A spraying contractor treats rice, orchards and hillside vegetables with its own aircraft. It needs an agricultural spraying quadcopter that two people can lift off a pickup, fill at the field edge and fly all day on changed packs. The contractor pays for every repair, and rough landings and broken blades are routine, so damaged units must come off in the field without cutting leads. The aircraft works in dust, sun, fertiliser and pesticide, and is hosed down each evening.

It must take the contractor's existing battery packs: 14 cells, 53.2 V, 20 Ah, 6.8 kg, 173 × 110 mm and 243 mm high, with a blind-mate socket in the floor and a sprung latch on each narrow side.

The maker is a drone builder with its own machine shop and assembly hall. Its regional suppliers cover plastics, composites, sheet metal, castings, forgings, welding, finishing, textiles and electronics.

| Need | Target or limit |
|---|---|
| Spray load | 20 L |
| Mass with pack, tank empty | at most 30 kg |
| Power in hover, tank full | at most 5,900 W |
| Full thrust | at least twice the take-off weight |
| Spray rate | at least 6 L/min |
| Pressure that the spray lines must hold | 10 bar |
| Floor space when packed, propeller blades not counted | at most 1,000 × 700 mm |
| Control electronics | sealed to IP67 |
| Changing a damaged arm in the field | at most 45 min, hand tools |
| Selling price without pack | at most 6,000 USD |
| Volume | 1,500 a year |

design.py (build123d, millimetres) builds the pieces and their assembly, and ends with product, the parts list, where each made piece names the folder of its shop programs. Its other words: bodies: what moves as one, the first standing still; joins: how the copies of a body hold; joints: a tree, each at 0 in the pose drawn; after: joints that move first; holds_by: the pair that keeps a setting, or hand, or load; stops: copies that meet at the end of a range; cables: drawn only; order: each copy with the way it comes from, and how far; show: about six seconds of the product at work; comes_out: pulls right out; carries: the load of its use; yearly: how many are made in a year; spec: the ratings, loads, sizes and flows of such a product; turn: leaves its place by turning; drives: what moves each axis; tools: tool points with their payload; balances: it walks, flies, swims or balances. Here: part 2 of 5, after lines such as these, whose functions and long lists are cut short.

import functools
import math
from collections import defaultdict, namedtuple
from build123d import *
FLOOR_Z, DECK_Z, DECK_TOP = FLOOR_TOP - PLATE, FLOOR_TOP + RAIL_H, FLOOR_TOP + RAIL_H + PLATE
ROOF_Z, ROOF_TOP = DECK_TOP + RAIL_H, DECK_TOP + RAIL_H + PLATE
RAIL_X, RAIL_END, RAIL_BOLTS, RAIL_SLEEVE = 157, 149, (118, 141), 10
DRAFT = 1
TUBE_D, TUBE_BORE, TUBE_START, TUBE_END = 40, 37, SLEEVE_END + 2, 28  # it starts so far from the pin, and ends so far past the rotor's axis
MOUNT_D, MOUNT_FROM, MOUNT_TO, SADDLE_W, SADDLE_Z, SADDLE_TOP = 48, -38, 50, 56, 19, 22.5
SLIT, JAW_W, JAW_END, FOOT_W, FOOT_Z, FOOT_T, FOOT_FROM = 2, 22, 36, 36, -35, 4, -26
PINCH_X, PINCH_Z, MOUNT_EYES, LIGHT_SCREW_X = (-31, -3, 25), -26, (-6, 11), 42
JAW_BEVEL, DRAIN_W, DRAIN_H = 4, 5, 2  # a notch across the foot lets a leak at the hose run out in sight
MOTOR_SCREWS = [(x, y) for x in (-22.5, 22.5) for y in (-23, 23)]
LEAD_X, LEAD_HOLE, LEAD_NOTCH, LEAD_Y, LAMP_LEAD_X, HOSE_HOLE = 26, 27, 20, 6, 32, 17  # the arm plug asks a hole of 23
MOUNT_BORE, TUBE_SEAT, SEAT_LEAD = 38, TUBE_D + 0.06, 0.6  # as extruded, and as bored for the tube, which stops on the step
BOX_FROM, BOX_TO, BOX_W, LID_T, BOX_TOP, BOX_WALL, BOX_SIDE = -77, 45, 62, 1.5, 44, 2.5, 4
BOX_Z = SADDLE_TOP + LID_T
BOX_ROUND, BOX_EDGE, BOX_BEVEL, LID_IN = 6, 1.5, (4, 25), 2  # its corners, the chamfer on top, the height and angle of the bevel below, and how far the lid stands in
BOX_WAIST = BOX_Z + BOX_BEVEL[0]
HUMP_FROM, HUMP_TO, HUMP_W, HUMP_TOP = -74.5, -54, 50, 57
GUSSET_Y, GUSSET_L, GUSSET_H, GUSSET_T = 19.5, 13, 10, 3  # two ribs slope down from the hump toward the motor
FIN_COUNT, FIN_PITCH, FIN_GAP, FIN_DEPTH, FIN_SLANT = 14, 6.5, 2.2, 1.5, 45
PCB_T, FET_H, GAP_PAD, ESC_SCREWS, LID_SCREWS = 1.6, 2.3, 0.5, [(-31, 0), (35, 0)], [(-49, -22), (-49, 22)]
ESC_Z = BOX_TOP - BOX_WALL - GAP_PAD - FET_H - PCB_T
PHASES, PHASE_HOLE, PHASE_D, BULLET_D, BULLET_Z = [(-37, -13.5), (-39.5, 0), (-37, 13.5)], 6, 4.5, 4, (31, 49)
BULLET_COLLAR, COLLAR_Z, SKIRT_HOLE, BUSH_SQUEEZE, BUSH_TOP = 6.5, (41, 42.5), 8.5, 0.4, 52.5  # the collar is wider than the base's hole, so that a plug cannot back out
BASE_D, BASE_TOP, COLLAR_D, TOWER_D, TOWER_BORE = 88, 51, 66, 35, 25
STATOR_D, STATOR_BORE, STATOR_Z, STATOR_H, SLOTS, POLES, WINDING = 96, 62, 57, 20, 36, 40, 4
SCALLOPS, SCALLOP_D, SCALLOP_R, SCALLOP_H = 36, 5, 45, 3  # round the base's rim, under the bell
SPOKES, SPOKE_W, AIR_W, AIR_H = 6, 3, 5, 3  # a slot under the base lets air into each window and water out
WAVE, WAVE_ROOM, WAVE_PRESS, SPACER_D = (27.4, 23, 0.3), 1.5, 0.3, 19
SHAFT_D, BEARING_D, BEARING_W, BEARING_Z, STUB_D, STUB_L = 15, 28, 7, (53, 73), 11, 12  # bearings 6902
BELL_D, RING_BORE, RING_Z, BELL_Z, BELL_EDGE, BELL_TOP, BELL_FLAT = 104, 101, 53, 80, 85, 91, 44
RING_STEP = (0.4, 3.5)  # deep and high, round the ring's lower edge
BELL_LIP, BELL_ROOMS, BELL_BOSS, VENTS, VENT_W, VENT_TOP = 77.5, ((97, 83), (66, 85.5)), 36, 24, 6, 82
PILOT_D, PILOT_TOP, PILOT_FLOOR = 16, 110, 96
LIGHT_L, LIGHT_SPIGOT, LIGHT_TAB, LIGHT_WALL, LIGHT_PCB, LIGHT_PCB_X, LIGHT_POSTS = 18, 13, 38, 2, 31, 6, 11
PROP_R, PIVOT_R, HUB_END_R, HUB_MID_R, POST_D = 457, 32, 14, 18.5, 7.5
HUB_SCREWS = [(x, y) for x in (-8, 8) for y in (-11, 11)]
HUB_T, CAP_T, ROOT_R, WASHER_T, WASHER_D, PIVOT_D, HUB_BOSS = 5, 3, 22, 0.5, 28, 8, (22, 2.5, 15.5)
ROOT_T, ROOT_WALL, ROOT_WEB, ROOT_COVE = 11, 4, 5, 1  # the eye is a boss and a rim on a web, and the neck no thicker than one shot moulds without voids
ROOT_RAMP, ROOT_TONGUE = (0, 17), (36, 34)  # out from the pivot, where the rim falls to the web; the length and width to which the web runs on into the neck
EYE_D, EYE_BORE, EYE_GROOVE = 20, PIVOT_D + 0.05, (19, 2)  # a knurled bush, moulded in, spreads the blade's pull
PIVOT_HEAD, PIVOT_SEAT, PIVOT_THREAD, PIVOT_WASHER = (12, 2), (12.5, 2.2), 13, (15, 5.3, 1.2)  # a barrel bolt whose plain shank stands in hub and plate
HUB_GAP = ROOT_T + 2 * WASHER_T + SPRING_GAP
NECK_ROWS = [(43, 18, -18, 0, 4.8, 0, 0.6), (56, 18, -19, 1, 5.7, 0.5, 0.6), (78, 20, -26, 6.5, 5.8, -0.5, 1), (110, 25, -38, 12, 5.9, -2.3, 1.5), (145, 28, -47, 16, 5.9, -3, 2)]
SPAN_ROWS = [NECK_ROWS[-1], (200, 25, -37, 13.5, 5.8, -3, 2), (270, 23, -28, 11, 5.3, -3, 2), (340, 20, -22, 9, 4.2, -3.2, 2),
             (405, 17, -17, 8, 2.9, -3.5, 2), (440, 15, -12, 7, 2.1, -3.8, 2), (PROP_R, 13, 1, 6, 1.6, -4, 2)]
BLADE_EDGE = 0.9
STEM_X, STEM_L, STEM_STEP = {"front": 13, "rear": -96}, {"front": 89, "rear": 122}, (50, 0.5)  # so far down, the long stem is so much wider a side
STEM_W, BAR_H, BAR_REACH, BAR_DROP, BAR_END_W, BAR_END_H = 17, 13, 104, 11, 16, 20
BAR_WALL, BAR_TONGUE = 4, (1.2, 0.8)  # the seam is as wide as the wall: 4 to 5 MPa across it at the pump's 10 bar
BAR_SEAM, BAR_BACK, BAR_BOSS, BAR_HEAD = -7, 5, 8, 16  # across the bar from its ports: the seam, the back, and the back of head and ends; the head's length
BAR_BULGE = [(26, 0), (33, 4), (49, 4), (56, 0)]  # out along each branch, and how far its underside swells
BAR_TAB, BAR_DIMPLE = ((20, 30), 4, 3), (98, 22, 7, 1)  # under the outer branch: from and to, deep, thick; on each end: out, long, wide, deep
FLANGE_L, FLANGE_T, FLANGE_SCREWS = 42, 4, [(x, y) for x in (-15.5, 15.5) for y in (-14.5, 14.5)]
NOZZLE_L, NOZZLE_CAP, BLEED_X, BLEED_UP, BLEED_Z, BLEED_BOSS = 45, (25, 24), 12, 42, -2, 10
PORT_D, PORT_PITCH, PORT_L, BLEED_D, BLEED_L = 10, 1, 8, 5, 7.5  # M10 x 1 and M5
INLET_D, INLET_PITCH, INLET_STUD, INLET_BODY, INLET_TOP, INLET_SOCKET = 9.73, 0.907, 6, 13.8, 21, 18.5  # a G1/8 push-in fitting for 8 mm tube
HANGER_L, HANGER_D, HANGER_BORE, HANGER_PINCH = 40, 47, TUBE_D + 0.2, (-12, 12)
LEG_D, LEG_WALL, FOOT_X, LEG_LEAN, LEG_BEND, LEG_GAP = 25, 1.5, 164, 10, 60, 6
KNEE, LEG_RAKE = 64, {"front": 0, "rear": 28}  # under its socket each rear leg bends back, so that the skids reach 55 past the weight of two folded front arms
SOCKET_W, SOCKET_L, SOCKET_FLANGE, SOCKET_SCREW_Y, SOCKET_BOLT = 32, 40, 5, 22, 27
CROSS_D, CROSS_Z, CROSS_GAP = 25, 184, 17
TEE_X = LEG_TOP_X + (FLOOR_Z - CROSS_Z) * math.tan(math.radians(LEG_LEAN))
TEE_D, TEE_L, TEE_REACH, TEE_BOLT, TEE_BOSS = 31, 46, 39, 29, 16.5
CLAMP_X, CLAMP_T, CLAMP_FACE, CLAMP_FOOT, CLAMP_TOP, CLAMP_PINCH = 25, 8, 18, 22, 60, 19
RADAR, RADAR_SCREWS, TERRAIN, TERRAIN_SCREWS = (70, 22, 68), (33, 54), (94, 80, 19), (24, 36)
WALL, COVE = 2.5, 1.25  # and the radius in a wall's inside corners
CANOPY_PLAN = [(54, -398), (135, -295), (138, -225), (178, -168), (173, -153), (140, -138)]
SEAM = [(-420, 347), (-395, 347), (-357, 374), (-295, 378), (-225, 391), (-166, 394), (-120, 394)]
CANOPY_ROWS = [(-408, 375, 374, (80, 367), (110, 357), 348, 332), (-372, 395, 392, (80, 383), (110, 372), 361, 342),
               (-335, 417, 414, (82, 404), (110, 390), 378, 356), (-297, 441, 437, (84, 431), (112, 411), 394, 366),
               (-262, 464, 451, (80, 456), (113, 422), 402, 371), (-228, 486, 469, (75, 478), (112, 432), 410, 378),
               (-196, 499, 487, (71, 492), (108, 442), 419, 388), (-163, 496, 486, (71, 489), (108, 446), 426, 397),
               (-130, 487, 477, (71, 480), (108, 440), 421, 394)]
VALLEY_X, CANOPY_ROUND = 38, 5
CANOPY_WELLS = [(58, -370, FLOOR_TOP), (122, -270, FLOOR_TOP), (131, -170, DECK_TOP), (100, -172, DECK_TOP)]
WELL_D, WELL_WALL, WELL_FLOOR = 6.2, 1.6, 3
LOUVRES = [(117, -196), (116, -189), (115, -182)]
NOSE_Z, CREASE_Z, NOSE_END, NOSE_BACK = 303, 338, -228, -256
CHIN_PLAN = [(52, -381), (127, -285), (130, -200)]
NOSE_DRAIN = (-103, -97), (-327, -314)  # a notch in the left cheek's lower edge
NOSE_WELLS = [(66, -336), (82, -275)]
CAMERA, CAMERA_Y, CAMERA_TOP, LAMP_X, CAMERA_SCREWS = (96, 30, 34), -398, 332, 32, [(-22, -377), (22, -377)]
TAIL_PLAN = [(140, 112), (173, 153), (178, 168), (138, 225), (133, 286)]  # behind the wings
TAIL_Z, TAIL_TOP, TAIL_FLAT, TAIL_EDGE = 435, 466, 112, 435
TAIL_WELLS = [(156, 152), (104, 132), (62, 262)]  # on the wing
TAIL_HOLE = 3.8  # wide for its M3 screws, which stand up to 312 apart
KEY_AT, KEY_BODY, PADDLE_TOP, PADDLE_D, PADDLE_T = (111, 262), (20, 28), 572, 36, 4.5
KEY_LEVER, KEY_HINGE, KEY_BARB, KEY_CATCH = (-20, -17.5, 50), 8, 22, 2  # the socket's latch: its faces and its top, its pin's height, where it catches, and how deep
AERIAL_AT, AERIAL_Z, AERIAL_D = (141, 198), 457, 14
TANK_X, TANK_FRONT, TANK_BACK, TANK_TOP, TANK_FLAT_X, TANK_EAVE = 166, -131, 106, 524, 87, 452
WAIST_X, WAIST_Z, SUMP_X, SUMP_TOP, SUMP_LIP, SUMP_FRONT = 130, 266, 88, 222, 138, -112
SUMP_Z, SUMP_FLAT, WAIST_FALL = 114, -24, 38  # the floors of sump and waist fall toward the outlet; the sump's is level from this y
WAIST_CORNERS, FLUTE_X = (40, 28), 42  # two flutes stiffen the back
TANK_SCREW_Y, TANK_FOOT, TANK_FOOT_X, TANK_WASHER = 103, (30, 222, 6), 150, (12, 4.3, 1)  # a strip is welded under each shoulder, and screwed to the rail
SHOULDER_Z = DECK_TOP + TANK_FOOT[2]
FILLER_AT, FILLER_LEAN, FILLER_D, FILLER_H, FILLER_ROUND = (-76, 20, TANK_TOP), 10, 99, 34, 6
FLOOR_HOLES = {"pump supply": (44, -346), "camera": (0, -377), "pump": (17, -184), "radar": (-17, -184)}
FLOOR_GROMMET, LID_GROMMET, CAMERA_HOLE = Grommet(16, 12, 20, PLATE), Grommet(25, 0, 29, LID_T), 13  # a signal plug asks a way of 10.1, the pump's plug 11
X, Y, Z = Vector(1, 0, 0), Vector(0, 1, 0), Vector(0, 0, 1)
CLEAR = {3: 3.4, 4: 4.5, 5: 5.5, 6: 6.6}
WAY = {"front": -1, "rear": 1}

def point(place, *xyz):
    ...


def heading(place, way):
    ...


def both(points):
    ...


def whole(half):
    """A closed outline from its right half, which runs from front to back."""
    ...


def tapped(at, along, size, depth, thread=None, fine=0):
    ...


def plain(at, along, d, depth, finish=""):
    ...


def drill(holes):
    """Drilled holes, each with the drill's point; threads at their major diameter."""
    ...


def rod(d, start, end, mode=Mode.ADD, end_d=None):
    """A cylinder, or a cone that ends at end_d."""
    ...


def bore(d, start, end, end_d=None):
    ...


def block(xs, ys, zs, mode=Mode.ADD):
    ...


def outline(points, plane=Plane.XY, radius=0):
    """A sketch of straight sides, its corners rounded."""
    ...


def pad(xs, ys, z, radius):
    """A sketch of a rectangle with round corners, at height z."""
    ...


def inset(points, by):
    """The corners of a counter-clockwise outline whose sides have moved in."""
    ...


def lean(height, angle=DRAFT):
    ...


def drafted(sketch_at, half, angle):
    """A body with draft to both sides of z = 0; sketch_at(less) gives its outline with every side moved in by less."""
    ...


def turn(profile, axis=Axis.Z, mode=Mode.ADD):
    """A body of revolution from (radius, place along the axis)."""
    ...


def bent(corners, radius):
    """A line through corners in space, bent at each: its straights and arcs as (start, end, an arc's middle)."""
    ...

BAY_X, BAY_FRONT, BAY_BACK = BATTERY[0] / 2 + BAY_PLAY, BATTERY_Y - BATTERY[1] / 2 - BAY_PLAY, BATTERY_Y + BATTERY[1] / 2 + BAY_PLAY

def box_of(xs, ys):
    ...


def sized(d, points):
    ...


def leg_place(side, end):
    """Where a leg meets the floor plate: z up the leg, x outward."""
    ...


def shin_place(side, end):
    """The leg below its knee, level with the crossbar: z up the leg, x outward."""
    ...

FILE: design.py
def frame_corners(side):
    """The tube's middle line, from the front socket to the rear one."""
    def foot(end):
        at, up = shin_place(side, end).position, heading(shin_place(side, end), Z)
        return at - up * ((at.Z - LEG_D / 2) / up.Z)

    front, rear = (leg_place(side, end) for end in WAY)
    return [point(front, 0, 0, -LEG_GAP), foot("front"), foot("rear"), point(rear, 0, 0, -KNEE), point(rear, 0, 0, -LEG_GAP)]


def frame_holes(side):
    return [plain(point(place, *at), heading(place, way), 4.2, LEG_D + 1) for end in WAY
            for place, at, way in ((leg_place(side, end), (LEG_D / 2, 0, -SOCKET_BOLT), -X), (shin_place(side, end), (0, -LEG_D / 2, 0), Y))]


def make_landing_frame():
    """The right one."""
    corners = frame_corners(1)
    with BuildPart() as part:
        with BuildLine() as path:
            for start, end, middle in bent(corners, LEG_BEND):
                ThreePointArc(start, middle, end) if middle else Line(start, end)
        with BuildSketch(Plane(corners[0], z_dir=corners[1] - corners[0])):
            Circle(LEG_D / 2)
            Circle(LEG_D / 2 - LEG_WALL, mode=Mode.SUBTRACT)
        sweep(path=path.wire())
        drill(frame_holes(1))
    return part.part


def make_left_landing_frame():
    return mirror(make_landing_frame(), Plane.YZ)


CROSS_HALF = TEE_X - CROSS_GAP
CROSS_HOLES = [plain((way * (TEE_X - TEE_BOLT), -CROSS_D / 2, 0), Y, 4.2, CROSS_D + 1) for way in (-1, 1)]


def make_crossbar():
    with BuildPart() as part:
        turn([(CROSS_D / 2 - LEG_WALL, -CROSS_HALF), (CROSS_D / 2, -CROSS_HALF), (CROSS_D / 2, CROSS_HALF), (CROSS_D / 2 - LEG_WALL, CROSS_HALF)], Axis.X)
        drill(CROSS_HOLES)
    return part.part


SOCKET_SEAT = Rot(0, LEG_LEAN, 0)
SOCKET_FLAT, SOCKET_SPOT, SOCKET_SEAT_D = SOCKET_W / 2 - 1.3, 9, LEG_D + 0.1
LEG_SOCKET_HOLES = [plain((SOCKET_FLAT, 0, -SOCKET_BOLT), -X, 4.2, SOCKET_W),
                    *(plain(point(SOCKET_SEAT, 0, y, 0), heading(SOCKET_SEAT, -Z), CLEAR[5], SOCKET_FLANGE + 1) for y in (-SOCKET_SCREW_Y, SOCKET_SCREW_Y))]


def leg_socket_casting():
    """A cup for the leg on a slanted flange"""
    with BuildPart() as part:
        extrude(pad((-SOCKET_W / 2 - 1, SOCKET_W / 2 + 1), (-SOCKET_SCREW_Y - 7, SOCKET_SCREW_Y + 7), 4, 9), -14, taper=1)
        split(bisect_by=Plane(SOCKET_SEAT).offset(-SOCKET_FLANGE))
        extrude(pad((-SOCKET_W / 2 - 0.2, SOCKET_W / 2 + 0.2), (-SOCKET_W / 2 - 0.2, SOCKET_W / 2 + 0.2), 4, 10), -SOCKET_L - 4, taper=DRAFT)
        split(bisect_by=Plane(SOCKET_SEAT), keep=Keep.BOTTOM)
        bore(LEG_D - 0.4, (0, 0, -SOCKET_L), (0, 0, -LEG_GAP - 0.5), LEG_D - 1.8)
    return part.part


def make_leg_socket():
    with BuildPart() as part:
        add(leg_socket_casting())
        bore(SOCKET_SEAT_D, (0, 0, -SOCKET_L), (0, 0, -LEG_GAP))
        for way in (-1, 1):
            bore(SOCKET_SPOT, (way * SOCKET_FLAT, 0, -SOCKET_BOLT), (way * SOCKET_W, 0, -SOCKET_BOLT))
        drill(LEG_SOCKET_HOLES)
    return part.part


TEE_LEG = heading(Rot(0, -LEG_LEAN, 0), Z)


def make_leg_tee(half):
    """One of the two shells that the bolts draw round leg and crossbar; the crossbar comes from -x."""
    leg = Plane(Rot(0, -LEG_LEAN, 0))
    with BuildPart() as part:
        revolve(outline([(0, -TEE_L / 2), (TEE_D / 2 - 3, -TEE_L / 2), (TEE_D / 2, 0.6 - TEE_L / 2), (TEE_D / 2, TEE_L / 2 - 0.6), (TEE_D / 2 - 3, TEE_L / 2), (0, TEE_L / 2)],
                        Plane(leg.origin, leg.x_dir, -Y)), Axis((0, 0, 0), TEE_LEG))
        turn([(0, -TEE_REACH), (CROSS_D / 2, -TEE_REACH), (TEE_D / 2 - 0.5, 0.6 - TEE_REACH), (TEE_D / 2 - 0.5, -3), (0, -3)], Axis.X)
        for x in (0, -TEE_BOLT):
            rod(11, (x, half * 11, 0), (x, half * TEE_BOSS, 0), end_d=10)
            bore(4.2, (x, 0, 0), (x, half * TEE_BOSS, 0))
        bore(LEG_D + 0.1, TEE_LEG * TEE_L, -TEE_LEG * TEE_L)
        turn([(0, -TEE_REACH - 1), (CROSS_D / 2 + 0.05, -TEE_REACH - 1), (CROSS_D / 2 + 0.05, -CROSS_GAP), (CROSS_D / 2 - 2.5, 0.5 - CROSS_GAP), (CROSS_D / 2 - 2.5, 0), (0, 0)], Axis.X, Mode.SUBTRACT)
        split(bisect_by=Plane.XZ, keep=Keep.BOTTOM if half > 0 else Keep.TOP)
    return part.part


def make_leg_tee_a():
    return make_leg_tee(1)


def make_leg_tee_b():
    return make_leg_tee(-1)


CLAMP_BACK = 7
CLAMP_HOLES = [tapped((CLAMP_BACK, CLAMP_PINCH, CLAMP_T / 2), -X, 4, CLAMP_FACE + CLAMP_BACK + 2), plain((CLAMP_BACK, CLAMP_PINCH, CLAMP_T / 2), -X, CLEAR[4], CLAMP_BACK - 0.9),
               *(plain((-CLAMP_FACE, y, CLAMP_T / 2), X, CLEAR[3], 8) for y in RADAR_SCREWS),
               *(plain((x, -CLAMP_FOOT, CLAMP_T / 2), Y, CLEAR[3], 7) for x in TERRAIN_SCREWS)]


def radar_clamp_outline():
    """Round the crossbar: an upright for the obstacle radar toward -x, a foot for the terrain radar toward -y."""
    with BuildSketch() as sketch:
        Polygon((-CLAMP_FACE, -CLAMP_FOOT), (TERRAIN_SCREWS[1] + 6, -CLAMP_FOOT), (TERRAIN_SCREWS[1] + 6, -CLAMP_FOOT + 5), (17, -CLAMP_FOOT + 5), (17, 6), (CLAMP_BACK, 15),
                (CLAMP_BACK, CLAMP_PINCH + 5), (-CLAMP_FACE + 6, CLAMP_PINCH + 5), (-CLAMP_FACE + 6, CLAMP_TOP), (-CLAMP_FACE, CLAMP_TOP), align=None)
        fillet(sketch.vertices(), 1.5)
        Circle(CROSS_D / 2, mode=Mode.SUBTRACT)
        with Locations((0, 15)):
            Rectangle(SLIT, 20, mode=Mode.SUBTRACT)
    return sketch.sketch


def make_radar_clamp():
    with BuildPart() as part:
        extrude(radar_clamp_outline(), CLAMP_T)
        drill(CLAMP_HOLES)
    return part.part


# Motor pod

def clamp_section(d, inside, saddle):
    """The extruded section of a clamp for the arm tube, with jaws and feet below; its x is the pod's y, its y the pod's z."""
    with BuildSketch() as sketch:
        Circle(d / 2)
        Polygon(*whole([(FOOT_W / 2, FOOT_Z), (FOOT_W / 2, FOOT_Z + FOOT_T), (JAW_W / 2, FOOT_Z + FOOT_T), (JAW_W / 2, -12)]), align=None)
        if saddle:
            Polygon(*whole([(12, SADDLE_Z), (SADDLE_W / 2, SADDLE_Z), (SADDLE_W / 2, SADDLE_TOP)]), align=None)
            with Locations((0, SADDLE_TOP + 5)):
                Rectangle(SADDLE_W, 10, mode=Mode.SUBTRACT)
            Polygon(*whole([(19.5, 13), (19.5, SADDLE_Z)]), align=None)
        Circle(inside / 2, mode=Mode.SUBTRACT)
    return sketch.sketch


def clamp_holes(pinches, stem):
    return [*(hole for x in pinches for hole in (tapped((x, -JAW_W / 2, PINCH_Z), Y, 3, JAW_W + 2), plain((x, -JAW_W / 2, PINCH_Z), Y, CLEAR[3], JAW_W / 2 - 0.9))),
            *(tapped((stem + x, y, FOOT_Z), Z, 3, FOOT_T + 2) for x, y in FLANGE_SCREWS), plain((stem, 0, FOOT_Z), Z, HOSE_HOLE, 20)]


HEAD_WAY = 7.6
MOUNT_HOLES = [*clamp_holes(PINCH_X, STEM_X["front"]), *(plain((x, y, SADDLE_TOP), -Z, CLEAR[4], 5) for x, y in MOTOR_SCREWS),
               *(tapped((x, way * MOUNT_D / 2, 0), -way * Y, size, 8) for x, size in ((MOUNT_EYES[0], 4), (MOUNT_EYES[1], 4), (LIGHT_SCREW_X, 3)) for way in (-1, 1))]
JAW_CUT = -MOUNT_D / 2 + 1


def make_motor_mount():
    with BuildPart() as part:
        extrude(Plane.YZ.offset(MOUNT_FROM) * clamp_section(MOUNT_D, MOUNT_BORE, True), MOUNT_TO - MOUNT_FROM, dir=X)
        turn([(0, MOUNT_FROM), (TUBE_SEAT / 2 + SEAT_LEAD, MOUNT_FROM), (TUBE_SEAT / 2, MOUNT_FROM + SEAT_LEAD), (TUBE_SEAT / 2, TUBE_END), (0, TUBE_END)], Axis.X, Mode.SUBTRACT)
        block((MOUNT_FROM, MOUNT_TO), (-SLIT / 2, SLIT / 2), (FOOT_Z, 0), Mode.SUBTRACT)
        block((JAW_END, MOUNT_TO), (-FOOT_W, FOOT_W), (FOOT_Z, JAW_CUT), Mode.SUBTRACT)
        block((MOUNT_FROM, FOOT_FROM), (-FOOT_W, FOOT_W), (FOOT_Z, FOOT_Z + FOOT_T), Mode.SUBTRACT)
        chamfer(part.faces().sort_by(Axis.X)[0].edges().filter_by(Axis.Y).group_by(Axis.Z)[0], JAW_BEVEL)
        block((STEM_X["front"] - DRAIN_W / 2, STEM_X["front"] + DRAIN_W / 2), (-FOOT_W, FOOT_W), (FOOT_Z, FOOT_Z + DRAIN_H), Mode.SUBTRACT)
        bore(LEAD_HOLE, (LEAD_X, 0, 0), (LEAD_X, 0, SADDLE_TOP))
        for x, y in MOTOR_SCREWS:
            bore(HEAD_WAY, (x, y, FOOT_Z), (x, y, SADDLE_Z))
        drill(MOUNT_HOLES)
    return part.part


HANGER_HOLES = [*clamp_holes(HANGER_PINCH, 0), tapped((0, 0, HANGER_D / 2), -Z, 4, 7)]


def make_nozzle_hanger():
    with BuildPart() as part:
        extrude(Plane.YZ * clamp_section(HANGER_D, HANGER_BORE, False), HANGER_L / 2, both=True)
        block((-HANGER_L / 2, HANGER_L / 2), (-SLIT / 2, SLIT / 2), (FOOT_Z, 0), Mode.SUBTRACT)
        drill(HANGER_HOLES)
    return part.part


BOX_CEILING = BOX_TOP - BOX_WALL
BOX_HOLES = [*(plain((x, y, BOX_Z), Z, CLEAR[4], BOX_TOP - BOX_Z + 1) for x, y in MOTOR_SCREWS), *(plain((x, y, BOX_TOP), -Z, SKIRT_HOLE, BOX_WALL + 1) for x, y in PHASES),
             *(tapped((x, y, ESC_Z + PCB_T), Z, 3, 7) for x, y in ESC_SCREWS), *(tapped((x, y, BOX_Z), Z, 3, 8, 6) for x, y in LID_SCREWS)]


def box_plan(z, less=0):
    return pad((BOX_FROM + less, BOX_TO - less), (less - BOX_W / 2, BOX_W / 2 - less), z, BOX_ROUND - less)


def fin_grooves(way):
    """The floors of one flank's grooves, which slant up toward the arm's end and run out through bevel and chamfer."""
    with BuildSketch(Plane(((BOX_FROM + BOX_TO) / 2, way * (BOX_W / 2 - FIN_DEPTH), (BOX_Z + BOX_TOP) / 2), x_dir=X, z_dir=-Y)) as sketch:
        with GridLocations(FIN_PITCH, 1, FIN_COUNT, 1):
            Rectangle(2 * (BOX_TOP - BOX_Z), FIN_GAP, rotation=FIN_SLANT)
    return sketch.sketch


def box_casting():
    """The speed controller's finned box, open below, with a hump over the capacitors and a pilot for the motor."""
    with BuildPart() as part:
        extrude(box_plan(BOX_WAIST), BOX_TOP - BOX_WAIST, taper=1.5)
        chamfer(part.faces().sort_by(Axis.Z)[-1].edges(), BOX_EDGE)
        extrude(box_plan(BOX_WAIST), -BOX_BEVEL[0], taper=BOX_BEVEL[1])
        extrude(pad((HUMP_FROM, HUMP_TO), (-HUMP_W / 2, HUMP_W / 2), BOX_TOP, 3), HUMP_TOP - BOX_TOP, taper=2)
        chamfer(part.faces().sort_by(Axis.Z)[-1].edges(), 1)
        for y in (-GUSSET_Y, GUSSET_Y):
            add(walls([(box_of((HUMP_TO - 1.5, HUMP_TO + reach), (y - thick / 2, y + thick / 2)), z) for reach, thick, z in ((GUSSET_L, GUSSET_T, BOX_TOP), (1, GUSSET_T - 0.6, BOX_TOP + GUSSET_H))], 0))
        rod(BEARING_D - 0.2, (0, 0, BOX_TOP), (0, 0, BOX_TOP + 1.5), end_d=BEARING_D - 0.8)
        extrude(box_plan(BOX_Z, BOX_SIDE), BOX_CEILING - BOX_Z, taper=2, mode=Mode.SUBTRACT)
        extrude(pad((HUMP_FROM + BOX_WALL, HUMP_TO - BOX_WALL), (BOX_WALL - HUMP_W / 2, HUMP_W / 2 - BOX_WALL), BOX_CEILING, 2), HUMP_TOP - BOX_TOP, taper=2, mode=Mode.SUBTRACT)
        for screws, boss in ((MOTOR_SCREWS, 9.4), (LID_SCREWS, 6.4)):
            for x, y in screws:
                rod(boss, (x, y, BOX_Z), (x, y, BOX_CEILING), end_d=boss + 1.2)
                extrude(pad((x - boss / 2 + 0.1, x + boss / 2 - 0.1), sorted((y, math.copysign(BOX_W / 2 - 3, y))), BOX_Z, 0), BOX_CEILING - BOX_Z, taper=-1.9)
        for x, y in MOTOR_SCREWS:
            bore(4.2, (x, y, BOX_Z), (x, y, BOX_TOP), 3.2)
        for x, y in ESC_SCREWS:
            rod(6.5, (x, y, ESC_Z + PCB_T), (x, y, BOX_CEILING), end_d=7.2)
        for way in (-1, 1):
            extrude(fin_grooves(way), -way * 2 * FIN_DEPTH, taper=-5, mode=Mode.SUBTRACT)
    return part.part


def make_controller_box():
    with BuildPart() as part:
        add(box_casting())
        drill(BOX_HOLES)
    return part.part


LID_HOLES = [*sized(CLEAR[4], MOTOR_SCREWS), *sized(CLEAR[3], LID_SCREWS), (LEAD_X, 0, LID_GROMMET.hole)]


def make_controller_lid():
    with BuildPart() as part:
        extrude(box_plan(0, LID_IN), LID_T)
        for x, y, d in LID_HOLES:
            bore(d, (x, y, 0), (x, y, LID_T))
    return part.part


def make_lead_bush():
    """A shouldered insulator round a phase plug. It seals in the box and the base, and its skirt covers the socket down to the potted board: 4 mm of creepage"""
    foot, skirt, neck = ESC_Z + PCB_T, (SKIRT_HOLE + BUSH_SQUEEZE) / 2, (PHASE_HOLE + BUSH_SQUEEZE / 2) / 2
    with BuildPart() as part:
        turn([(BULLET_COLLAR / 2, foot), (SKIRT_HOLE / 2 - 0.2, foot), (skirt, COLLAR_Z[0]), (skirt, BOX_TOP), (neck, BOX_TOP), (neck, BASE_TOP), (PHASE_HOLE / 2 - 0.2, BUSH_TOP),
              (PHASE_D / 2, BUSH_TOP), (PHASE_D / 2, COLLAR_Z[1]), (BULLET_COLLAR / 2, COLLAR_Z[1])])
    return part.part


STATOR_TOP, TOWER_TOP, SHOULDERS = STATOR_Z + STATOR_H, BEARING_Z[1] + BEARING_W, (BEARING_Z[0] + BEARING_W, BEARING_Z[1] - WAVE_ROOM)
SEAT_D, BEARING_SEAT, FLOATING_SEAT = STATOR_BORE - 0.06, BEARING_D - 0.012, BEARING_D + 0.01  # a glue gap; M7 for the lower bearing; H7 for the upper one, which floats
BASE_OUTSIDE = [(TOWER_D / 2 - 0.5, TOWER_TOP), (TOWER_D / 2, TOWER_TOP - 0.5), (TOWER_D / 2, STATOR_TOP), (SEAT_D / 2 - 0.6, STATOR_TOP), (SEAT_D / 2, STATOR_TOP - 0.6), (SEAT_D / 2, STATOR_Z),
                (COLLAR_D / 2, STATOR_Z), (COLLAR_D / 2, BASE_TOP), (BASE_D / 2 - 0.5, BASE_TOP), (BASE_D / 2, BASE_TOP - 0.5), (BASE_D / 2, BOX_TOP)]
BASE_INSIDE = [(BEARING_D / 2 + 0.5, TOWER_TOP), (FLOATING_SEAT / 2, TOWER_TOP - 0.5), (FLOATING_SEAT / 2, SHOULDERS[1]), (TOWER_BORE / 2, SHOULDERS[1]),
               (TOWER_BORE / 2, SHOULDERS[0]), (BEARING_SEAT / 2, SHOULDERS[0]), (BEARING_SEAT / 2, BOX_TOP + 0.5), (BEARING_D / 2 + 0.5, BOX_TOP)]
BASE_HOLES = [*(tapped((x, y, BOX_TOP), Z, 4, 10.5, 8) for x, y in MOTOR_SCREWS), *(plain((x, y, BOX_TOP), Z, PHASE_HOLE, BASE_TOP - BOX_TOP + 1) for x, y in PHASES)]


def base_windows():
    """The rooms between the base's spokes."""
    with BuildSketch(Plane.XY.offset(BOX_TOP)) as sketch:
        Circle(STATOR_BORE / 2 - 2.5)
        Circle(TOWER_D / 2 + 0.5, mode=Mode.SUBTRACT)
        with PolarLocations(STATOR_BORE / 4 + 5, SPOKES):
            Rectangle(STATOR_BORE / 2, SPOKE_W, mode=Mode.SUBTRACT)
        fillet([v for v in sketch.vertices()], 4.2)
    return sketch.sketch


def make_motor_base():
    """Carries the stator outside and the two bearings inside."""
    with BuildPart() as part:
        turn([*BASE_OUTSIDE, *BASE_INSIDE[::-1]])
        extrude(base_windows(), TOWER_TOP - BOX_TOP, dir=Z, mode=Mode.SUBTRACT)
        with BuildSketch(Plane.XY.offset(BOX_TOP)):
            with PolarLocations((STATOR_BORE + BASE_D) / 4 - 2, SPOKES, start_angle=180 / SPOKES):
                Rectangle((BASE_D - STATOR_BORE) / 2 + 6, AIR_W)
        extrude(amount=AIR_H, mode=Mode.SUBTRACT)
        with BuildSketch(Plane.XY.offset(BASE_TOP)):
            with PolarLocations(SCALLOP_R, SCALLOPS, start_angle=180 / SCALLOPS):
                Circle(SCALLOP_D / 2)
        extrude(amount=-SCALLOP_H, mode=Mode.SUBTRACT)
        drill(BASE_HOLES)
    return part.part


SHAFT_TOP, SHAFT_THREAD, JOURNAL_D = TOWER_TOP + STUB_L, 14, SHAFT_D - 0.01  # g5, ground: the bell slides in and out by hand
SHAFT_END = BEARING_Z[0] + 0.3  # short of the stack, so that the lift washer clamps both inner rings and their spacer
SHAFT_OUTSIDE = [(STUB_D / 2 - 0.3, SHAFT_TOP), (STUB_D / 2 + 0.015, SHAFT_TOP - 1), (STUB_D / 2 + 0.015, TOWER_TOP), (JOURNAL_D / 2, TOWER_TOP), (JOURNAL_D / 2, SHAFT_END + 0.5), (SHAFT_D / 2 - 0.5, SHAFT_END)]


def make_motor_shaft():
    """Tapped M6 at both ends"""
    with BuildPart() as part:
        turn([*SHAFT_OUTSIDE, (3, SHAFT_END), (3, SHAFT_END + SHAFT_THREAD), (2.5, SHAFT_END + SHAFT_THREAD), (2.5, SHAFT_TOP - SHAFT_THREAD), (3, SHAFT_TOP - SHAFT_THREAD), (3, SHAFT_TOP)])
    return part.part


RING_SKIRT = [(BELL_D / 2 - RING_STEP[0], RING_Z), (BELL_D / 2 - RING_STEP[0], RING_Z + RING_STEP[1]), (BELL_D / 2, RING_Z + sum(RING_STEP))]


def make_flux_ring():
    with BuildPart() as part:
        turn([(RING_BORE / 2, RING_Z), *RING_SKIRT, (BELL_D / 2, BELL_Z), (RING_BORE / 2, BELL_Z)])
    return part.part


LIP_D, NOSE_D = RING_BORE + 0.1, 19
BELL_ABOVE = [(PILOT_D / 2 - 0.6, PILOT_TOP), (PILOT_D / 2 - 0.02, PILOT_TOP - 0.6), (PILOT_D / 2 - 0.02, BELL_TOP), (BELL_FLAT / 2, BELL_TOP), (BELL_D / 2 - 0.8, BELL_EDGE), (BELL_D / 2, BELL_EDGE - 0.8)]
BELL_BELOW = [(LIP_D / 2 - 0.3, BELL_LIP), (LIP_D / 2, BELL_LIP + 0.5), (LIP_D / 2, BELL_Z), (BELL_D / 2, BELL_Z)]
BELL_HOLES = [tapped((x, y, BELL_TOP), -Z, 4, BELL_TOP - VENT_TOP + 2) for x, y in HUB_SCREWS]


def make_motor_bell():
    """The rotor's top: a lip for the flux ring, a row of cooling slots, and a pilot for the propeller hub."""
    (wide, low), (narrow, high) = BELL_ROOMS
    with BuildPart() as part:
        turn([*BELL_ABOVE, *BELL_BELOW[::-1], (wide / 2, BELL_LIP), (wide / 2, low), (narrow / 2, low), (narrow / 2, high), (BELL_BOSS / 2, high), (BELL_BOSS / 2, VENT_TOP),
              (NOSE_D / 2, VENT_TOP), (NOSE_D / 2, TOWER_TOP), (STUB_D / 2, TOWER_TOP), (STUB_D / 2, SHAFT_TOP + 1), (CLEAR[6] / 2, SHAFT_TOP + 1), (CLEAR[6] / 2, PILOT_FLOOR),
              (STUB_D / 2, PILOT_FLOOR), (STUB_D / 2, PILOT_TOP)])
        with BuildSketch(Plane.XY.offset(BELL_LIP)):
            with PolarLocations(BELL_D / 2 - 2, VENTS):
                Rectangle(8, VENT_W)
        extrude(amount=VENT_TOP - BELL_LIP, mode=Mode.SUBTRACT)
        drill(BELL_HOLES)
    return part.part


def hub_outline():
    with BuildSketch() as sketch:
        Circle(HUB_MID_R)
        with Locations((-PIVOT_R, 0), (PIVOT_R, 0)):
            Circle(HUB_END_R)
        Rectangle(2 * PIVOT_R, 2 * HUB_END_R - 4)
        fillet([v for v in sketch.vertices() if abs(abs(v.Y) - HUB_END_R + 2) < 0.01], 5)
    return sketch.sketch


def make_propeller_hub():
    with BuildPart() as part:
        extrude(hub_outline(), HUB_T)
        for x, y in HUB_SCREWS:
            rod(POST_D, (x, y, HUB_T), (x, y, HUB_T + HUB_GAP))
            bore(4.2, (x, y, 0), (x, y, HUB_T + HUB_GAP))
        bore(PILOT_D, (0, 0, 0), (0, 0, HUB_T))
        for x in (-PIVOT_R, PIVOT_R):
            bore(PIVOT_D, (x, 0, 0), (x, 0, HUB_T))
            bore(PIVOT_SEAT[0], (x, 0, 0), (x, 0, PIVOT_SEAT[1]))
    return part.part


def make_hub_plate():
    boss, rise, seat = HUB_BOSS
    with BuildPart() as part:
        extrude(hub_outline(), CAP_T)
        for x in (-PIVOT_R, PIVOT_R):
            rod(boss, (x, 0, CAP_T), (x, 0, CAP_T + rise))
            bore(seat, (x, 0, CAP_T), (x, 0, CAP_T + rise))
            bore(PIVOT_D, (x, 0, 0), (x, 0, CAP_T))
        for x, y in HUB_SCREWS:
            bore(4.2, (x, y, 0), (x, y, CAP_T))
        bore(PILOT_D, (0, 0, 0), (0, 0, CAP_T))
    return part.part

def blade_station(row, hand, along, side):
    """A point of a blade's section: along runs from the leading edge (0) to the trailing edge (1); side is 1 on top, -1 below, 0 on the mean line."""
    r, lead, trail, twist, thick, height, thinning = row
    y, crest = lead + (trail - lead) * along, 1 / (1 + 2 * thinning)
    belly = (thick - BLADE_EDGE * math.sqrt(crest)) * math.sqrt(along / crest) * ((1 - along) / (1 - crest)) ** thinning
    half = (belly + BLADE_EDGE * math.sqrt(along)) / 2
    camber = 0.14 * (lead - trail) * along * (1 - along) * min(twist / 6, 1)
    return Vector(r - PIVOT_R, hand * y, height + lean(y, twist) + camber + side * half)


def blade_section(row, hand):
    stations = [(k / 6) ** 2 for k in range(7)]
    points = [*(blade_station(row, hand, s, 1) for s in stations[:0:-1]), *(blade_station(row, hand, s, -1) for s in stations)]
    return Wire([Edge.make_spline(points, parameters=list(range(len(points)))), Edge.make_line(points[-1], points[0])])


EYE_OUTSIDE = [(EYE_D / 2, -ROOT_T / 2), (EYE_D / 2, -EYE_GROOVE[1] / 2), (EYE_GROOVE[0] / 2, -EYE_GROOVE[1] / 2), (EYE_GROOVE[0] / 2, EYE_GROOVE[1] / 2), (EYE_D / 2, EYE_GROOVE[1] / 2), (EYE_D / 2, ROOT_T / 2)]


def make_blade_bush():
    """Its groove keys it in the eye; placed like the blade"""
    with BuildPart() as part:
        turn([*EYE_OUTSIDE, (EYE_BORE / 2, ROOT_T / 2), (EYE_BORE / 2, -ROOT_T / 2)])
    return part.part


def make_blade(hand):
    """One shot round its bush. The pivot is the origin; hand is 1 for a rotor that turns counter-clockwise."""
    half, web, boss, rim = ROOT_T / 2, ROOT_WEB / 2, EYE_D / 2 + ROOT_WALL, ROOT_R - ROOT_WALL
    (start, end), (tip, wide), draft = ROOT_RAMP, ROOT_TONGUE, lean(half)
    with BuildPart() as part:
        turn([(0, -half), (ROOT_R - 0.15, -half), (ROOT_R, 0.9), (ROOT_R - 0.15, half), (0, half)])
        block((0, tip), (-wide / 2, wide / 2), (-web, web))
        for side in (-1, 1):
            extrude(outline([(start, side * half), (end, side * web), (tip, side * BLADE_EDGE / 2), (tip, side * half)], Plane.XZ), ROOT_R, both=True, mode=Mode.SUBTRACT)
        rod(boss + rim, (0, 0, -half), (0, 0, half))  # the boss keeps its full height
        for side in (-1, 1):
            revolve(outline([(boss, side * web), (rim, side * web), (rim + draft, side * (web + half)), (boss - draft, side * (web + half))], Plane.XZ, ROOT_COVE), Axis.Z, mode=Mode.SUBTRACT)
        for rows in (NECK_ROWS, SPAN_ROWS):
            add(Solid.make_loft([blade_section(row, hand) for row in rows]))
        block((-ROOT_R, 0.5 - ROOT_R), (-ROOT_R, ROOT_R), (-half, half), Mode.SUBTRACT)  # a flat for the gate
        turn([*EYE_OUTSIDE, (0, half), (0, -half)], mode=Mode.SUBTRACT)
    return part.part


def make_blade_ccw():
    return make_blade(1)


def make_blade_cw():
    return make_blade(-1)


LIGHT_HOLE = 3.2  # the tips of two screws in the mount stand in these
LIGHT_HOLES = [[(way * (MOUNT_BORE / 2 - depth), 0, LIGHT_SCREW_X - MOUNT_TO) for depth in (0, LIGHT_WALL + 1)] for way in (-1, 1)]


def make_light_cap():
    """A ribbed dome that plugs the end of the motor mount; z runs out along the arm, the tab hangs toward -y."""
    rim, neck = MOUNT_D / 2, MOUNT_BORE / 2 - 0.2
    with BuildPart() as part:
        for k in range(8):
            extrude(Rot(0, 0, 22.5 + 45 * k) * pad((7, rim + 1), (-1, 1), 0, 0), LIGHT_L, taper=1)
        turn([(0, 0), (rim, 0), (rim - 0.8, 9), (rim - 4.5, LIGHT_L - 3), (rim - 11, LIGHT_L), (0, LIGHT_L)], mode=Mode.INTERSECT)
        turn([(0, -LIGHT_SPIGOT), (neck - 0.15, -LIGHT_SPIGOT), (neck, 0), (rim - 1, 0), (rim - 1.1, 2), (neck + 0.6, 2.5), (neck + 0.2, 10), (rim - 6.5, LIGHT_L - 4), (rim - 11.5, LIGHT_L - 1.2), (0, LIGHT_L - 1.2)])
        extrude(pad((-6.5, 6.5), (-LIGHT_TAB, 1.4 - neck), 0, 3), 9, taper=3)
        extrude(pad((LIGHT_WALL - 6.5, 6.5 - LIGHT_WALL), (LIGHT_WALL - LIGHT_TAB, -neck - 0.3), 0, 1.5), 9 - LIGHT_WALL, taper=3, mode=Mode.SUBTRACT)
        turn([(0, -LIGHT_SPIGOT), (neck - 2, -LIGHT_SPIGOT), (neck - 2.3, 9.5), (rim - 8, LIGHT_L - 5.7), (rim - 12, LIGHT_L - 3.2), (0, LIGHT_L - 3.2)], mode=Mode.SUBTRACT)
        for y in (-LIGHT_POSTS, LIGHT_POSTS):
            rod(4.8, (0, y, LIGHT_PCB_X), (0, y, LIGHT_L - 2.5), end_d=5.2)
            bore(1.8, (0, y, LIGHT_PCB_X), (0, y, LIGHT_PCB_X + 7))
        for ends in LIGHT_HOLES:
            bore(LIGHT_HOLE, *ends)
    return part.part


def make_light_board():
    with BuildPart() as part:
        rod(LIGHT_PCB, (0, 0, 0), (0, 0, PCB_T))
        for y in (-LIGHT_POSTS, LIGHT_POSTS):
            bore(2.4, (0, y, 0), (0, y, PCB_T))
    return part.part


# Nozzle bar: a deep shell with all the ports, and a flat one that is hot-plate welded on it in one closed seam; the stock that melts is left out

def bar_ports(end):
    """For the inlet, the two nozzle bodies and the bleed screw."""
    stem = STEM_L[end]
    return [tapped((0, 0, 0), -Y, INLET_D, PORT_L + 3.5, PORT_L + 2, INLET_PITCH),
            *(tapped((x, -stem - BAR_DROP - BAR_END_H, 0), Y, PORT_D, PORT_L + 2, PORT_L, PORT_PITCH) for x in (-BAR_REACH, BAR_REACH)),
            tapped((BLEED_X, BLEED_UP - stem, BLEED_Z), -X, BLEED_D, BLEED_X, BLEED_X - 2)]


BAR_HOLES = [plain((x, 0, y), -Y, CLEAR[3], FLANGE_T + 1) for x, y in FLANGE_SCREWS]
BRANCH_FROM, BRANCH_NEAR, BRANCH_FAR = STEM_W / 2, BAR_REACH - BAR_END_W / 2, BAR_REACH + BAR_END_W / 2


def branch_top(end, x):
    return -STEM_L[end] - BAR_DROP * (abs(x) - BRANCH_FROM) / (BRANCH_FAR - BRANCH_FROM)


def branch_underside(end, x):
    return -STEM_L[end] - BAR_H - (BAR_DROP - 2) * (x - BRANCH_FROM) / (BRANCH_NEAR - BRANCH_FROM)


def bar_outline(end, wall, head=1, floor=0):
    """The inverted T with its drooping branches, less a wall all round; it begins head under the flange's face, and ends floor over the nozzles' seats."""
    (down, wider), seat = STEM_STEP, branch_top(end, BRANCH_FAR) - BAR_END_H + floor
    underside = [(x, branch_underside(end, x) - swell) for x, swell in ((BRANCH_FROM, 0), *BAR_BULGE, (BRANCH_NEAR, 0))]
    stem = [(BRANCH_FROM, -head)] if end == "front" else [(BRANCH_FROM, -down - 2 * wider), (BRANCH_FROM + wider, -down), (BRANCH_FROM + wider, -head)]
    return inset(whole([*underside, (BRANCH_NEAR, seat), (BRANCH_FAR, seat), *((x, branch_top(end, x)) for x in (BRANCH_FAR, BRANCH_FROM)), *stem]), wall)


def bar_passage(end, wall):
    """The passage's outline, which leaves room for a thread at each port."""
    return bar_outline(end, wall, PORT_L - BAR_WALL, PORT_L - BAR_WALL)


def bar_body(corners_at, wall):
    """The deep shell's outside (wall 0) or its passage: as deep as a thread asks at the head and the two ends, slim between them."""
    top, reach = BAR_BOSS - wall, BRANCH_NEAR - 2 + wall
    with BuildPart() as part:
        add(walls([(corners_at(wall), BAR_SEAM), (corners_at(wall + lean(top - BAR_SEAM, 0.6)), top)], 0))
        extrude(pad((-reach, reach), (-2 * BAR_REACH, wall - BAR_HEAD), BAR_BACK - wall, 0), BAR_BOSS, taper=-3, mode=Mode.SUBTRACT)
    return part.part


def bar_tongue(end):
    """In the middle of the seam, away from the wet side: it locates the flat shell, and melts into its groove"""
    outer, inner = (outline(bar_passage(end, (BAR_WALL + way * BAR_TONGUE[0]) / 2), Plane.XY.offset(BAR_SEAM)) for way in (-1, 1))
    return outer - inner


def bar_dimple(end, way):
    """The floor of the oblong hollow on top of one end."""
    (out, long, wide, deep), along = BAR_DIMPLE, Vector(BRANCH_FAR - BRANCH_FROM, -way * BAR_DROP)
    with BuildSketch(Plane((way * out, branch_top(end, out) - deep, (BAR_SEAM + BAR_BACK) / 2), x_dir=along, z_dir=Z.cross(along))) as sketch:
        SlotOverall(long, wide)
    return sketch.sketch


def bar_moulding(end):
    """The inlet and the nozzles' ports lie on z = 0, the flange's face on y = 0."""
    stem, flange, (tab_xs, tab_deep, tab_thick) = STEM_L[end], pad((-FLANGE_L / 2, FLANGE_L / 2), (-FLANGE_T, 0), BAR_SEAM, 1), BAR_TAB
    boss = box_of((STEM_W / 2 - 2, BLEED_X), (BLEED_UP - stem - BLEED_BOSS / 2, BLEED_UP - stem + BLEED_BOSS / 2))
    with BuildPart() as part:
        add(bar_body(functools.partial(bar_outline, end), 0))
        for reach in (FOOT_W / 2 - BAR_SEAM, -FOOT_W / 2 - BAR_SEAM):
            extrude(flange, abs(reach), dir=Z * math.copysign(1, reach), taper=0.55)
        add(walls([(boss, BAR_SEAM), (inset(boss, lean(BAR_BACK - BAR_SEAM, 0.6)), BAR_BACK)], 1))
        extrude(pad(tab_xs, (branch_underside(end, tab_xs[0]) - tab_deep, branch_underside(end, tab_xs[0]) + 1), BAR_SEAM, 0.5), tab_thick, taper=DRAFT)
        add(bar_body(functools.partial(bar_passage, end), BAR_WALL), mode=Mode.SUBTRACT)
        extrude(bar_tongue(end), BAR_TONGUE[1], dir=Z, mode=Mode.SUBTRACT)
        for way in (-1, 1):
            extrude(bar_dimple(end, way), 2 * BAR_DIMPLE[3], dir=Y, mode=Mode.SUBTRACT)
        for port in bar_ports(end):
            bore(port.d - 0.4, port.at, port.at + port.along * (PORT_L - 1), port.d - 0.7)  # cored for the drill
    return part.part


def make_nozzle_bar(end):
    with BuildPart() as part:
        add(bar_moulding(end))
        drill([*BAR_HOLES, *bar_ports(end)])
    return part.part


def make_bar_lid(end):
    """Placed like the deep shell."""
    head = FLANGE_T + 0.2
    with BuildPart() as part:
        add(walls([(bar_outline(end, lean(BAR_WALL, 2), head), BAR_SEAM - BAR_WALL), (bar_outline(end, 0, head), BAR_SEAM)], 0))
        extrude(bar_tongue(end), BAR_TONGUE[1], dir=Z)
    return part.part


def make_front_bar_shell_a():
    return make_nozzle_bar("front")


def make_front_bar_shell_b():
    return make_bar_lid("front")


def make_rear_bar_shell_a():
    return make_nozzle_bar("rear")


def make_rear_bar_shell_b():
    return make_bar_lid("rear")


# Covers

def canopy_section(row, depth):
    """The crown across the canopy at one row, lowered by a wall of that depth."""
    y, ridge, valley, (side_x, side_z), (shoulder_x, shoulder_z), flank, wing = row
    half = [(0, ridge), (14, valley + 0.5 * (ridge - valley)), (VALLEY_X, valley), (side_x - 15, valley + 0.55 * (side_z - valley)), (side_x, side_z),
            (side_x + 0.4 * (shoulder_x - side_x), side_z - 0.4 * (side_z - shoulder_z)), (shoulder_x, shoulder_z), (138, flank), (164, (flank + wing) / 2), (190, wing)]
    k = CANOPY_ROWS.index(row)
    before, after = CANOPY_ROWS[max(k - 1, 0)], CANOPY_ROWS[min(k + 1, len(CANOPY_ROWS) - 1)]
    climb = (after[1] - before[1]) / (after[0] - before[0])
    line = [*((-x, z) for x, z in half[:0:-1]), *half]
    slopes = [(line[min(i + 1, len(line) - 1)][1] - line[max(i - 1, 0)][1]) / (line[min(i + 1, len(line) - 1)][0] - line[max(i - 1, 0)][0]) for i in range(len(line))]
    points = [Vector(x, y, z - depth * math.sqrt(1 + slope ** 2 + climb ** 2)) for (x, z), slope in zip(line, slopes)]
    corners = [points[-1], Vector(190, y, 300), Vector(-190, y, 300), points[0]]
    return Wire([Edge.make_spline(points, parameters=list(range(len(points)))), *(Edge.make_line(a, b) for a, b in zip(corners, corners[1:]))])


def walls(levels, radius):
    """A body with flat sides through outlines (corners, z)."""
    return Solid.make_loft([outline(corners, Plane.XY.offset(z), radius).face().outer_wire() for corners, z in levels], ruled=True)


def under_seam(lift=0.0):
    """All that lies below the seam between canopy and nose."""
    return Solid.extrude(outline([(SEAM[0][0] - 60, SEAM[0][1] + lift), *((y, z + lift) for y, z in SEAM[1:-1]), (SEAM[-1][0] + 60, SEAM[-1][1] + lift), (SEAM[-1][0] + 60, 200), (SEAM[0][0] - 60, 200)],
                                 Plane.YZ.offset(-260)).face(), 520 * X)


@functools.cache
def canopy_body(depth):
    """The canopy as a solid, its faces moved in by depth."""
    plan = whole(CANOPY_PLAN)
    with BuildPart() as part:
        add(walls([(inset(plan, depth - lean(50, 1.5)), 330), (inset(plan, depth + lean(130, 1.5)), 510)], 6 - depth))
        add(Solid.make_loft([canopy_section(row, depth) for row in CANOPY_ROWS]), mode=Mode.INTERSECT)
        fillet(part.faces().sort_by(SortBy.AREA)[-2:].sort_by(Axis.Z)[-1].edges(), CANOPY_ROUND - depth)
    return part.part


def well(x, y, foot, way, wall, length=130):
    """A screw well that stands on foot and opens toward way along z: its bore (wall 0) or its outside."""
    start = foot + way * WELL_FLOOR * (1 - wall / WELL_WALL)
    return Solid.make_cone(WELL_D / 2 + wall, WELL_D / 2 + wall + lean(length, 0.6), length, Plane((x, y, start), z_dir=way * Z))


def make_canopy():
    with BuildPart() as part:
        add(canopy_body(0))
        add(under_seam(), mode=Mode.SUBTRACT)
        add(canopy_body(WALL).cut(*(well(x, y, z, 1, WELL_WALL) for x, y, z in both(CANOPY_WELLS))), mode=Mode.SUBTRACT)
        for x, y, z in both(CANOPY_WELLS):
            add(well(x, y, z, 1, WELL_WALL) & under_seam())
            add(well(x, y, z, 1, 0), mode=Mode.SUBTRACT)
            bore(CLEAR[3], (x, y, z), (x, y, z + WELL_FLOOR))
        for x, y in both(LOUVRES):
            extrude(pad((x - 3.5, x + 3.5), (y - 1.2, y + 1.2), 410, 1), 50, mode=Mode.SUBTRACT)
    return part.part


CAMERA_BACK = CAMERA_Y + CAMERA[1] + 2
NOSE_PLAN = [*CANOPY_PLAN[:2], (CANOPY_PLAN[2][0], -200)]


@functools.cache
def nose_body(depth):
    """The lower nose as a solid that runs on past its seam and its back, its faces moved in by depth."""
    plan, chin, half = whole(NOSE_PLAN), whole(CHIN_PLAN), CAMERA[0] / 2 + 3 + depth
    with BuildPart() as part:
        add(walls([(inset(chin, depth * 0.65), NOSE_Z + depth), (inset(plan, depth + lean(42, 1.5)), CREASE_Z + depth / 4), (inset(plan, depth - lean(20, 1.5)), 400)], 4 - depth))
        with BuildPart(mode=Mode.SUBTRACT) as recess:
            extrude(pad((-half - 1, half + 1), (CAMERA_Y - 30, CAMERA_BACK + depth + 1), NOSE_Z - 2, 6 + depth), CAMERA_TOP + depth - NOSE_Z + 2, taper=2)
            fillet(recess.faces().sort_by(Axis.Z)[-1].edges(), COVE + depth)
        if depth:
            fillet(part.faces().sort_by(Axis.Z)[0].edges(), COVE)
    return part.part


def behind_nose(ahead=0.0):
    """What is cut off behind the nose: the cheeks run up clear of the legs."""
    edge = [(NOSE_BACK - 4 - ahead, NOSE_Z - 10), (NOSE_BACK - ahead, NOSE_Z + 8), (NOSE_END - ahead, CREASE_Z - 3), (NOSE_END - 3 - ahead, 410), (-100, 410), (-100, NOSE_Z - 10)]
    return Solid.extrude(outline(edge, Plane.YZ.offset(-200)).face(), 400 * X)


def make_lower_nose():
    with BuildPart() as part:
        add(nose_body(0))
        add(under_seam(-0.3), mode=Mode.INTERSECT)
        add(behind_nose(), mode=Mode.SUBTRACT)
        add(nose_body(WALL).cut(*(well(x, y, FLOOR_Z, -1, WELL_WALL) for x, y in both(NOSE_WELLS))), mode=Mode.SUBTRACT)
        for x, y in both(NOSE_WELLS):
            add(well(x, y, FLOOR_Z, -1, 0), mode=Mode.SUBTRACT)
            bore(CLEAR[3], (x, y, FLOOR_Z), (x, y, FLOOR_Z - WELL_FLOOR))
        extrude(pad(*NOSE_DRAIN, NOSE_Z, 1.5), CREASE_Z - NOSE_Z, taper=1, mode=Mode.SUBTRACT)
        for x, y, d in (*sized(CLEAR[3], CAMERA_SCREWS), (*FLOOR_HOLES["camera"], CAMERA_HOLE)):
            bore(d, (x, y, CAMERA_TOP), (x, y, CAMERA_TOP + WALL))
    return part.part


@functools.cache
def tail_body(depth):
    """The rear cover as a solid that runs on below its rim, its faces moved in by depth."""
    plan, top = whole(TAIL_PLAN), TAIL_TOP - depth
    roof = whole([(190, TAIL_Z - 30), (190, TAIL_EDGE - 1.08 * depth), (TAIL_FLAT - depth / 4, top)])
    with BuildPart() as part:
        add(walls([(inset(plan, depth - lean(10, 2)), TAIL_Z - 10), (inset(plan, depth + lean(40, 2)), TAIL_Z + 40)], 6 - depth))
        extrude(outline(roof, Plane.XZ), 300, both=True, mode=Mode.INTERSECT)
        eaves = [edge for face in part.faces() if face.normal_at().Z > 0.5 for edge in face.edges()]
        fillet([edge for edge in eaves if eaves.count(edge) == 1], COVE + WALL - depth)
        rod(AERIAL_D + 4 - 2 * depth, (*AERIAL_AT, TAIL_Z - 10), (*AERIAL_AT, AERIAL_Z - depth), end_d=AERIAL_D + 2 - 2 * depth)
    return part.part


TAIL_OPENINGS = [((-BAY_X - 2, BAY_X + 2), (BAY_FRONT - 1, BAY_BACK + 1)),
                 ((KEY_AT[0] - KEY_BODY[0] / 2 - 1, KEY_AT[0] + KEY_BODY[0] / 2 + 1), (KEY_AT[1] + KEY_LEVER[0] - 6, KEY_AT[1] + KEY_BODY[1] / 2 + 1))]


def make_rear_cover():
    with BuildPart() as part:
        add(tail_body(0))
        split(bisect_by=Plane.XY.offset(TAIL_Z))
        add(tail_body(WALL).cut(*(well(x, y, ROOF_TOP, 1, WELL_WALL) for x, y in both(TAIL_WELLS))), mode=Mode.SUBTRACT)
        for x, y in both(TAIL_WELLS):
            add(well(x, y, ROOF_TOP, 1, WELL_WALL, TAIL_Z - ROOF_TOP))
            add(well(x, y, ROOF_TOP, 1, 0), mode=Mode.SUBTRACT)
            bore(TAIL_HOLE, (x, y, ROOF_TOP), (x, y, ROOF_TOP + WELL_FLOOR))
        for xs, ys in TAIL_OPENINGS:
            extrude(pad(xs, ys, TAIL_TOP, 4), -12, mode=Mode.SUBTRACT)
        bore(6.5, (*AERIAL_AT, AERIAL_Z), (*AERIAL_AT, AERIAL_Z - WALL))
    return part.part


KEY_TOP = TAIL_TOP + 4
PADDLE_SCREWS = (6, 14)
PADDLE_EYE = (-2, PADDLE_TOP - KEY_TOP - PADDLE_D / 2)


def paddle_outline(less):
    with BuildSketch() as sketch:
        with BuildLine():
            crown = CenterArc(PADDLE_EYE, PADDLE_D / 2 - less, -25, 230)
            Polyline(crown @ 1, (less - 1, PADDLE_EYE[1] - 40), (less - 2, less), (9 - less, less), (9 - less, PADDLE_EYE[1] - 34), crown @ 0)
        make_face()
    return sketch.sketch


def make_key_handle():
    """The loop by which the isolating key is pulled; y is up from the key's top."""
    with BuildPart() as part:
        drafted(paddle_outline, PADDLE_T / 2, 3)
        with BuildSketch():
            with BuildLine():
                eye = CenterArc((PADDLE_EYE[0], PADDLE_EYE[1] - 4), 4.5, -20, 220)
                Polyline(eye @ 1, (PADDLE_EYE[0] - 0.8, PADDLE_EYE[1] - 16), (PADDLE_EYE[0] + 0.8, PADDLE_EYE[1] - 16), eye @ 0)
            make_face()
        extrude(amount=PADDLE_T / 2, both=True, mode=Mode.SUBTRACT)
        for y in PADDLE_SCREWS:
            bore(3.1, (3, y, -PADDLE_T), (3, y, PADDLE_T))
    return part.part


# Tank

FILLER = Pos(*FILLER_AT) * Rot(0, -FILLER_LEAN, 0)
OUTLET_AT = (0, FILLER_AT[1])
TANK_FOOT_HOLES = [plain((RAIL_X - TANK_FOOT_X, way * TANK_SCREW_Y, TANK_FOOT[2]), -Z, CLEAR[5], TANK_FOOT[2] + 1) for way in (-1, 1)]  # wide, as the tank shrinks and swells


def slice_off(depth, *corners):
    """Cuts away what lies outside the plane through three corners, which moves in by depth."""
    a, b, c = map(Vector, corners)
    normal = (b - a).cross(c - a).normalized()
    normal = normal if normal.dot(a - Vector(0, 0, 400)) > 0 else -normal
    split(bisect_by=Plane(a - normal * depth, z_dir=normal), keep=Keep.BOTTOM)


def tank_facets(depth):
    """The tank with sharp edges, its faces moved in by depth: a faceted top on shoulders, a waist through the deck, and a sump."""
    front, back = WAIST_CORNERS
    with BuildPart() as top:
        block((depth - TANK_X, TANK_X - depth), (TANK_FRONT + depth, TANK_BACK - depth), (SHOULDER_Z + depth, TANK_TOP - depth))
        slice_off(depth, (0, TANK_FRONT, 496), (1, TANK_FRONT, 496), (0, -82, TANK_TOP))
        slice_off(depth, (0, TANK_BACK, 508), (1, TANK_BACK, 508), (0, TANK_BACK - 16, TANK_TOP))
        for s in (-1, 1):
            slice_off(depth, (s * TANK_FLAT_X, 0, TANK_TOP), (s * TANK_FLAT_X, 1, TANK_TOP), (s * TANK_X, 0, TANK_EAVE))
            slice_off(depth, (s * 120, TANK_FRONT, 0), (s * 120, TANK_FRONT, 1), (s * TANK_X, -78, 0))
            slice_off(depth, (s * 132, TANK_BACK, 0), (s * 132, TANK_BACK, 1), (s * TANK_X, 70, 0))
            slice_off(depth, (s * 80, -92, TANK_TOP - 4), (s * 112, TANK_FRONT, 462), (s * (TANK_X - 4), -76, TANK_EAVE))
        recess = outline(whole([(62 + depth, TANK_FRONT - 30), (48 + depth, -84 + depth)]), Plane.XY.offset(500 - depth), 6 + depth)
        extrude(recess, 40, dir=Z, mode=Mode.SUBTRACT)
    with BuildPart() as part:
        block((depth - WAIST_X, WAIST_X - depth), (TANK_FRONT + depth, TANK_BACK - depth), (SUMP_TOP - WAIST_FALL, SHOULDER_Z + depth))
        slice_off(depth, (0, TANK_FRONT, WAIST_Z), (1, TANK_FRONT, WAIST_Z), (0, SUMP_FRONT, SUMP_TOP))
        for s in (-1, 1):
            low = Vector(s * WAIST_X, OUTLET_AT[1], WAIST_Z - WAIST_FALL), Vector(s * SUMP_X, OUTLET_AT[1], SUMP_TOP - WAIST_FALL)
            slice_off(depth, *low, (s * SUMP_X, SUMP_FRONT, SUMP_TOP))
            slice_off(depth, *low, low[0] + Y)
            slice_off(depth, (s * (WAIST_X - front), TANK_FRONT, 0), (s * (WAIST_X - front), TANK_FRONT, 1), (s * WAIST_X, TANK_FRONT + front, 0))
            slice_off(depth, (s * (WAIST_X - back), TANK_BACK, 0), (s * (WAIST_X - back), TANK_BACK, 1), (s * WAIST_X, TANK_BACK - back, 0))
        block((depth - SUMP_X, SUMP_X - depth), (SUMP_FRONT + depth, TANK_BACK - depth), (SUMP_Z + depth, WAIST_Z))
        slice_off(depth, (0, SUMP_FRONT, SUMP_LIP), (1, SUMP_FRONT, SUMP_LIP), (0, SUMP_FLAT, SUMP_Z))
        add(top.part)
        for x in (-FLUTE_X, FLUTE_X):
            flute = [(x - 26, TANK_BACK - depth), (x - 14, TANK_BACK - depth - 3), (x + 14, TANK_BACK - depth - 3), (x + 26, TANK_BACK - depth)]
            extrude(outline(flute, Plane.XY.offset(SUMP_Z)), TANK_TOP - SUMP_Z, dir=Z, mode=Mode.SUBTRACT)
    return part.part


def filler_neck(depth):
    with BuildPart() as part:
        rod(FILLER_D - 2 * depth, (0, 0, -60), (0, 0, FILLER_H - depth))
        fillet(part.edges().sort_by(Axis.Z)[-1], FILLER_ROUND - depth)
    return part.part.moved(FILLER)
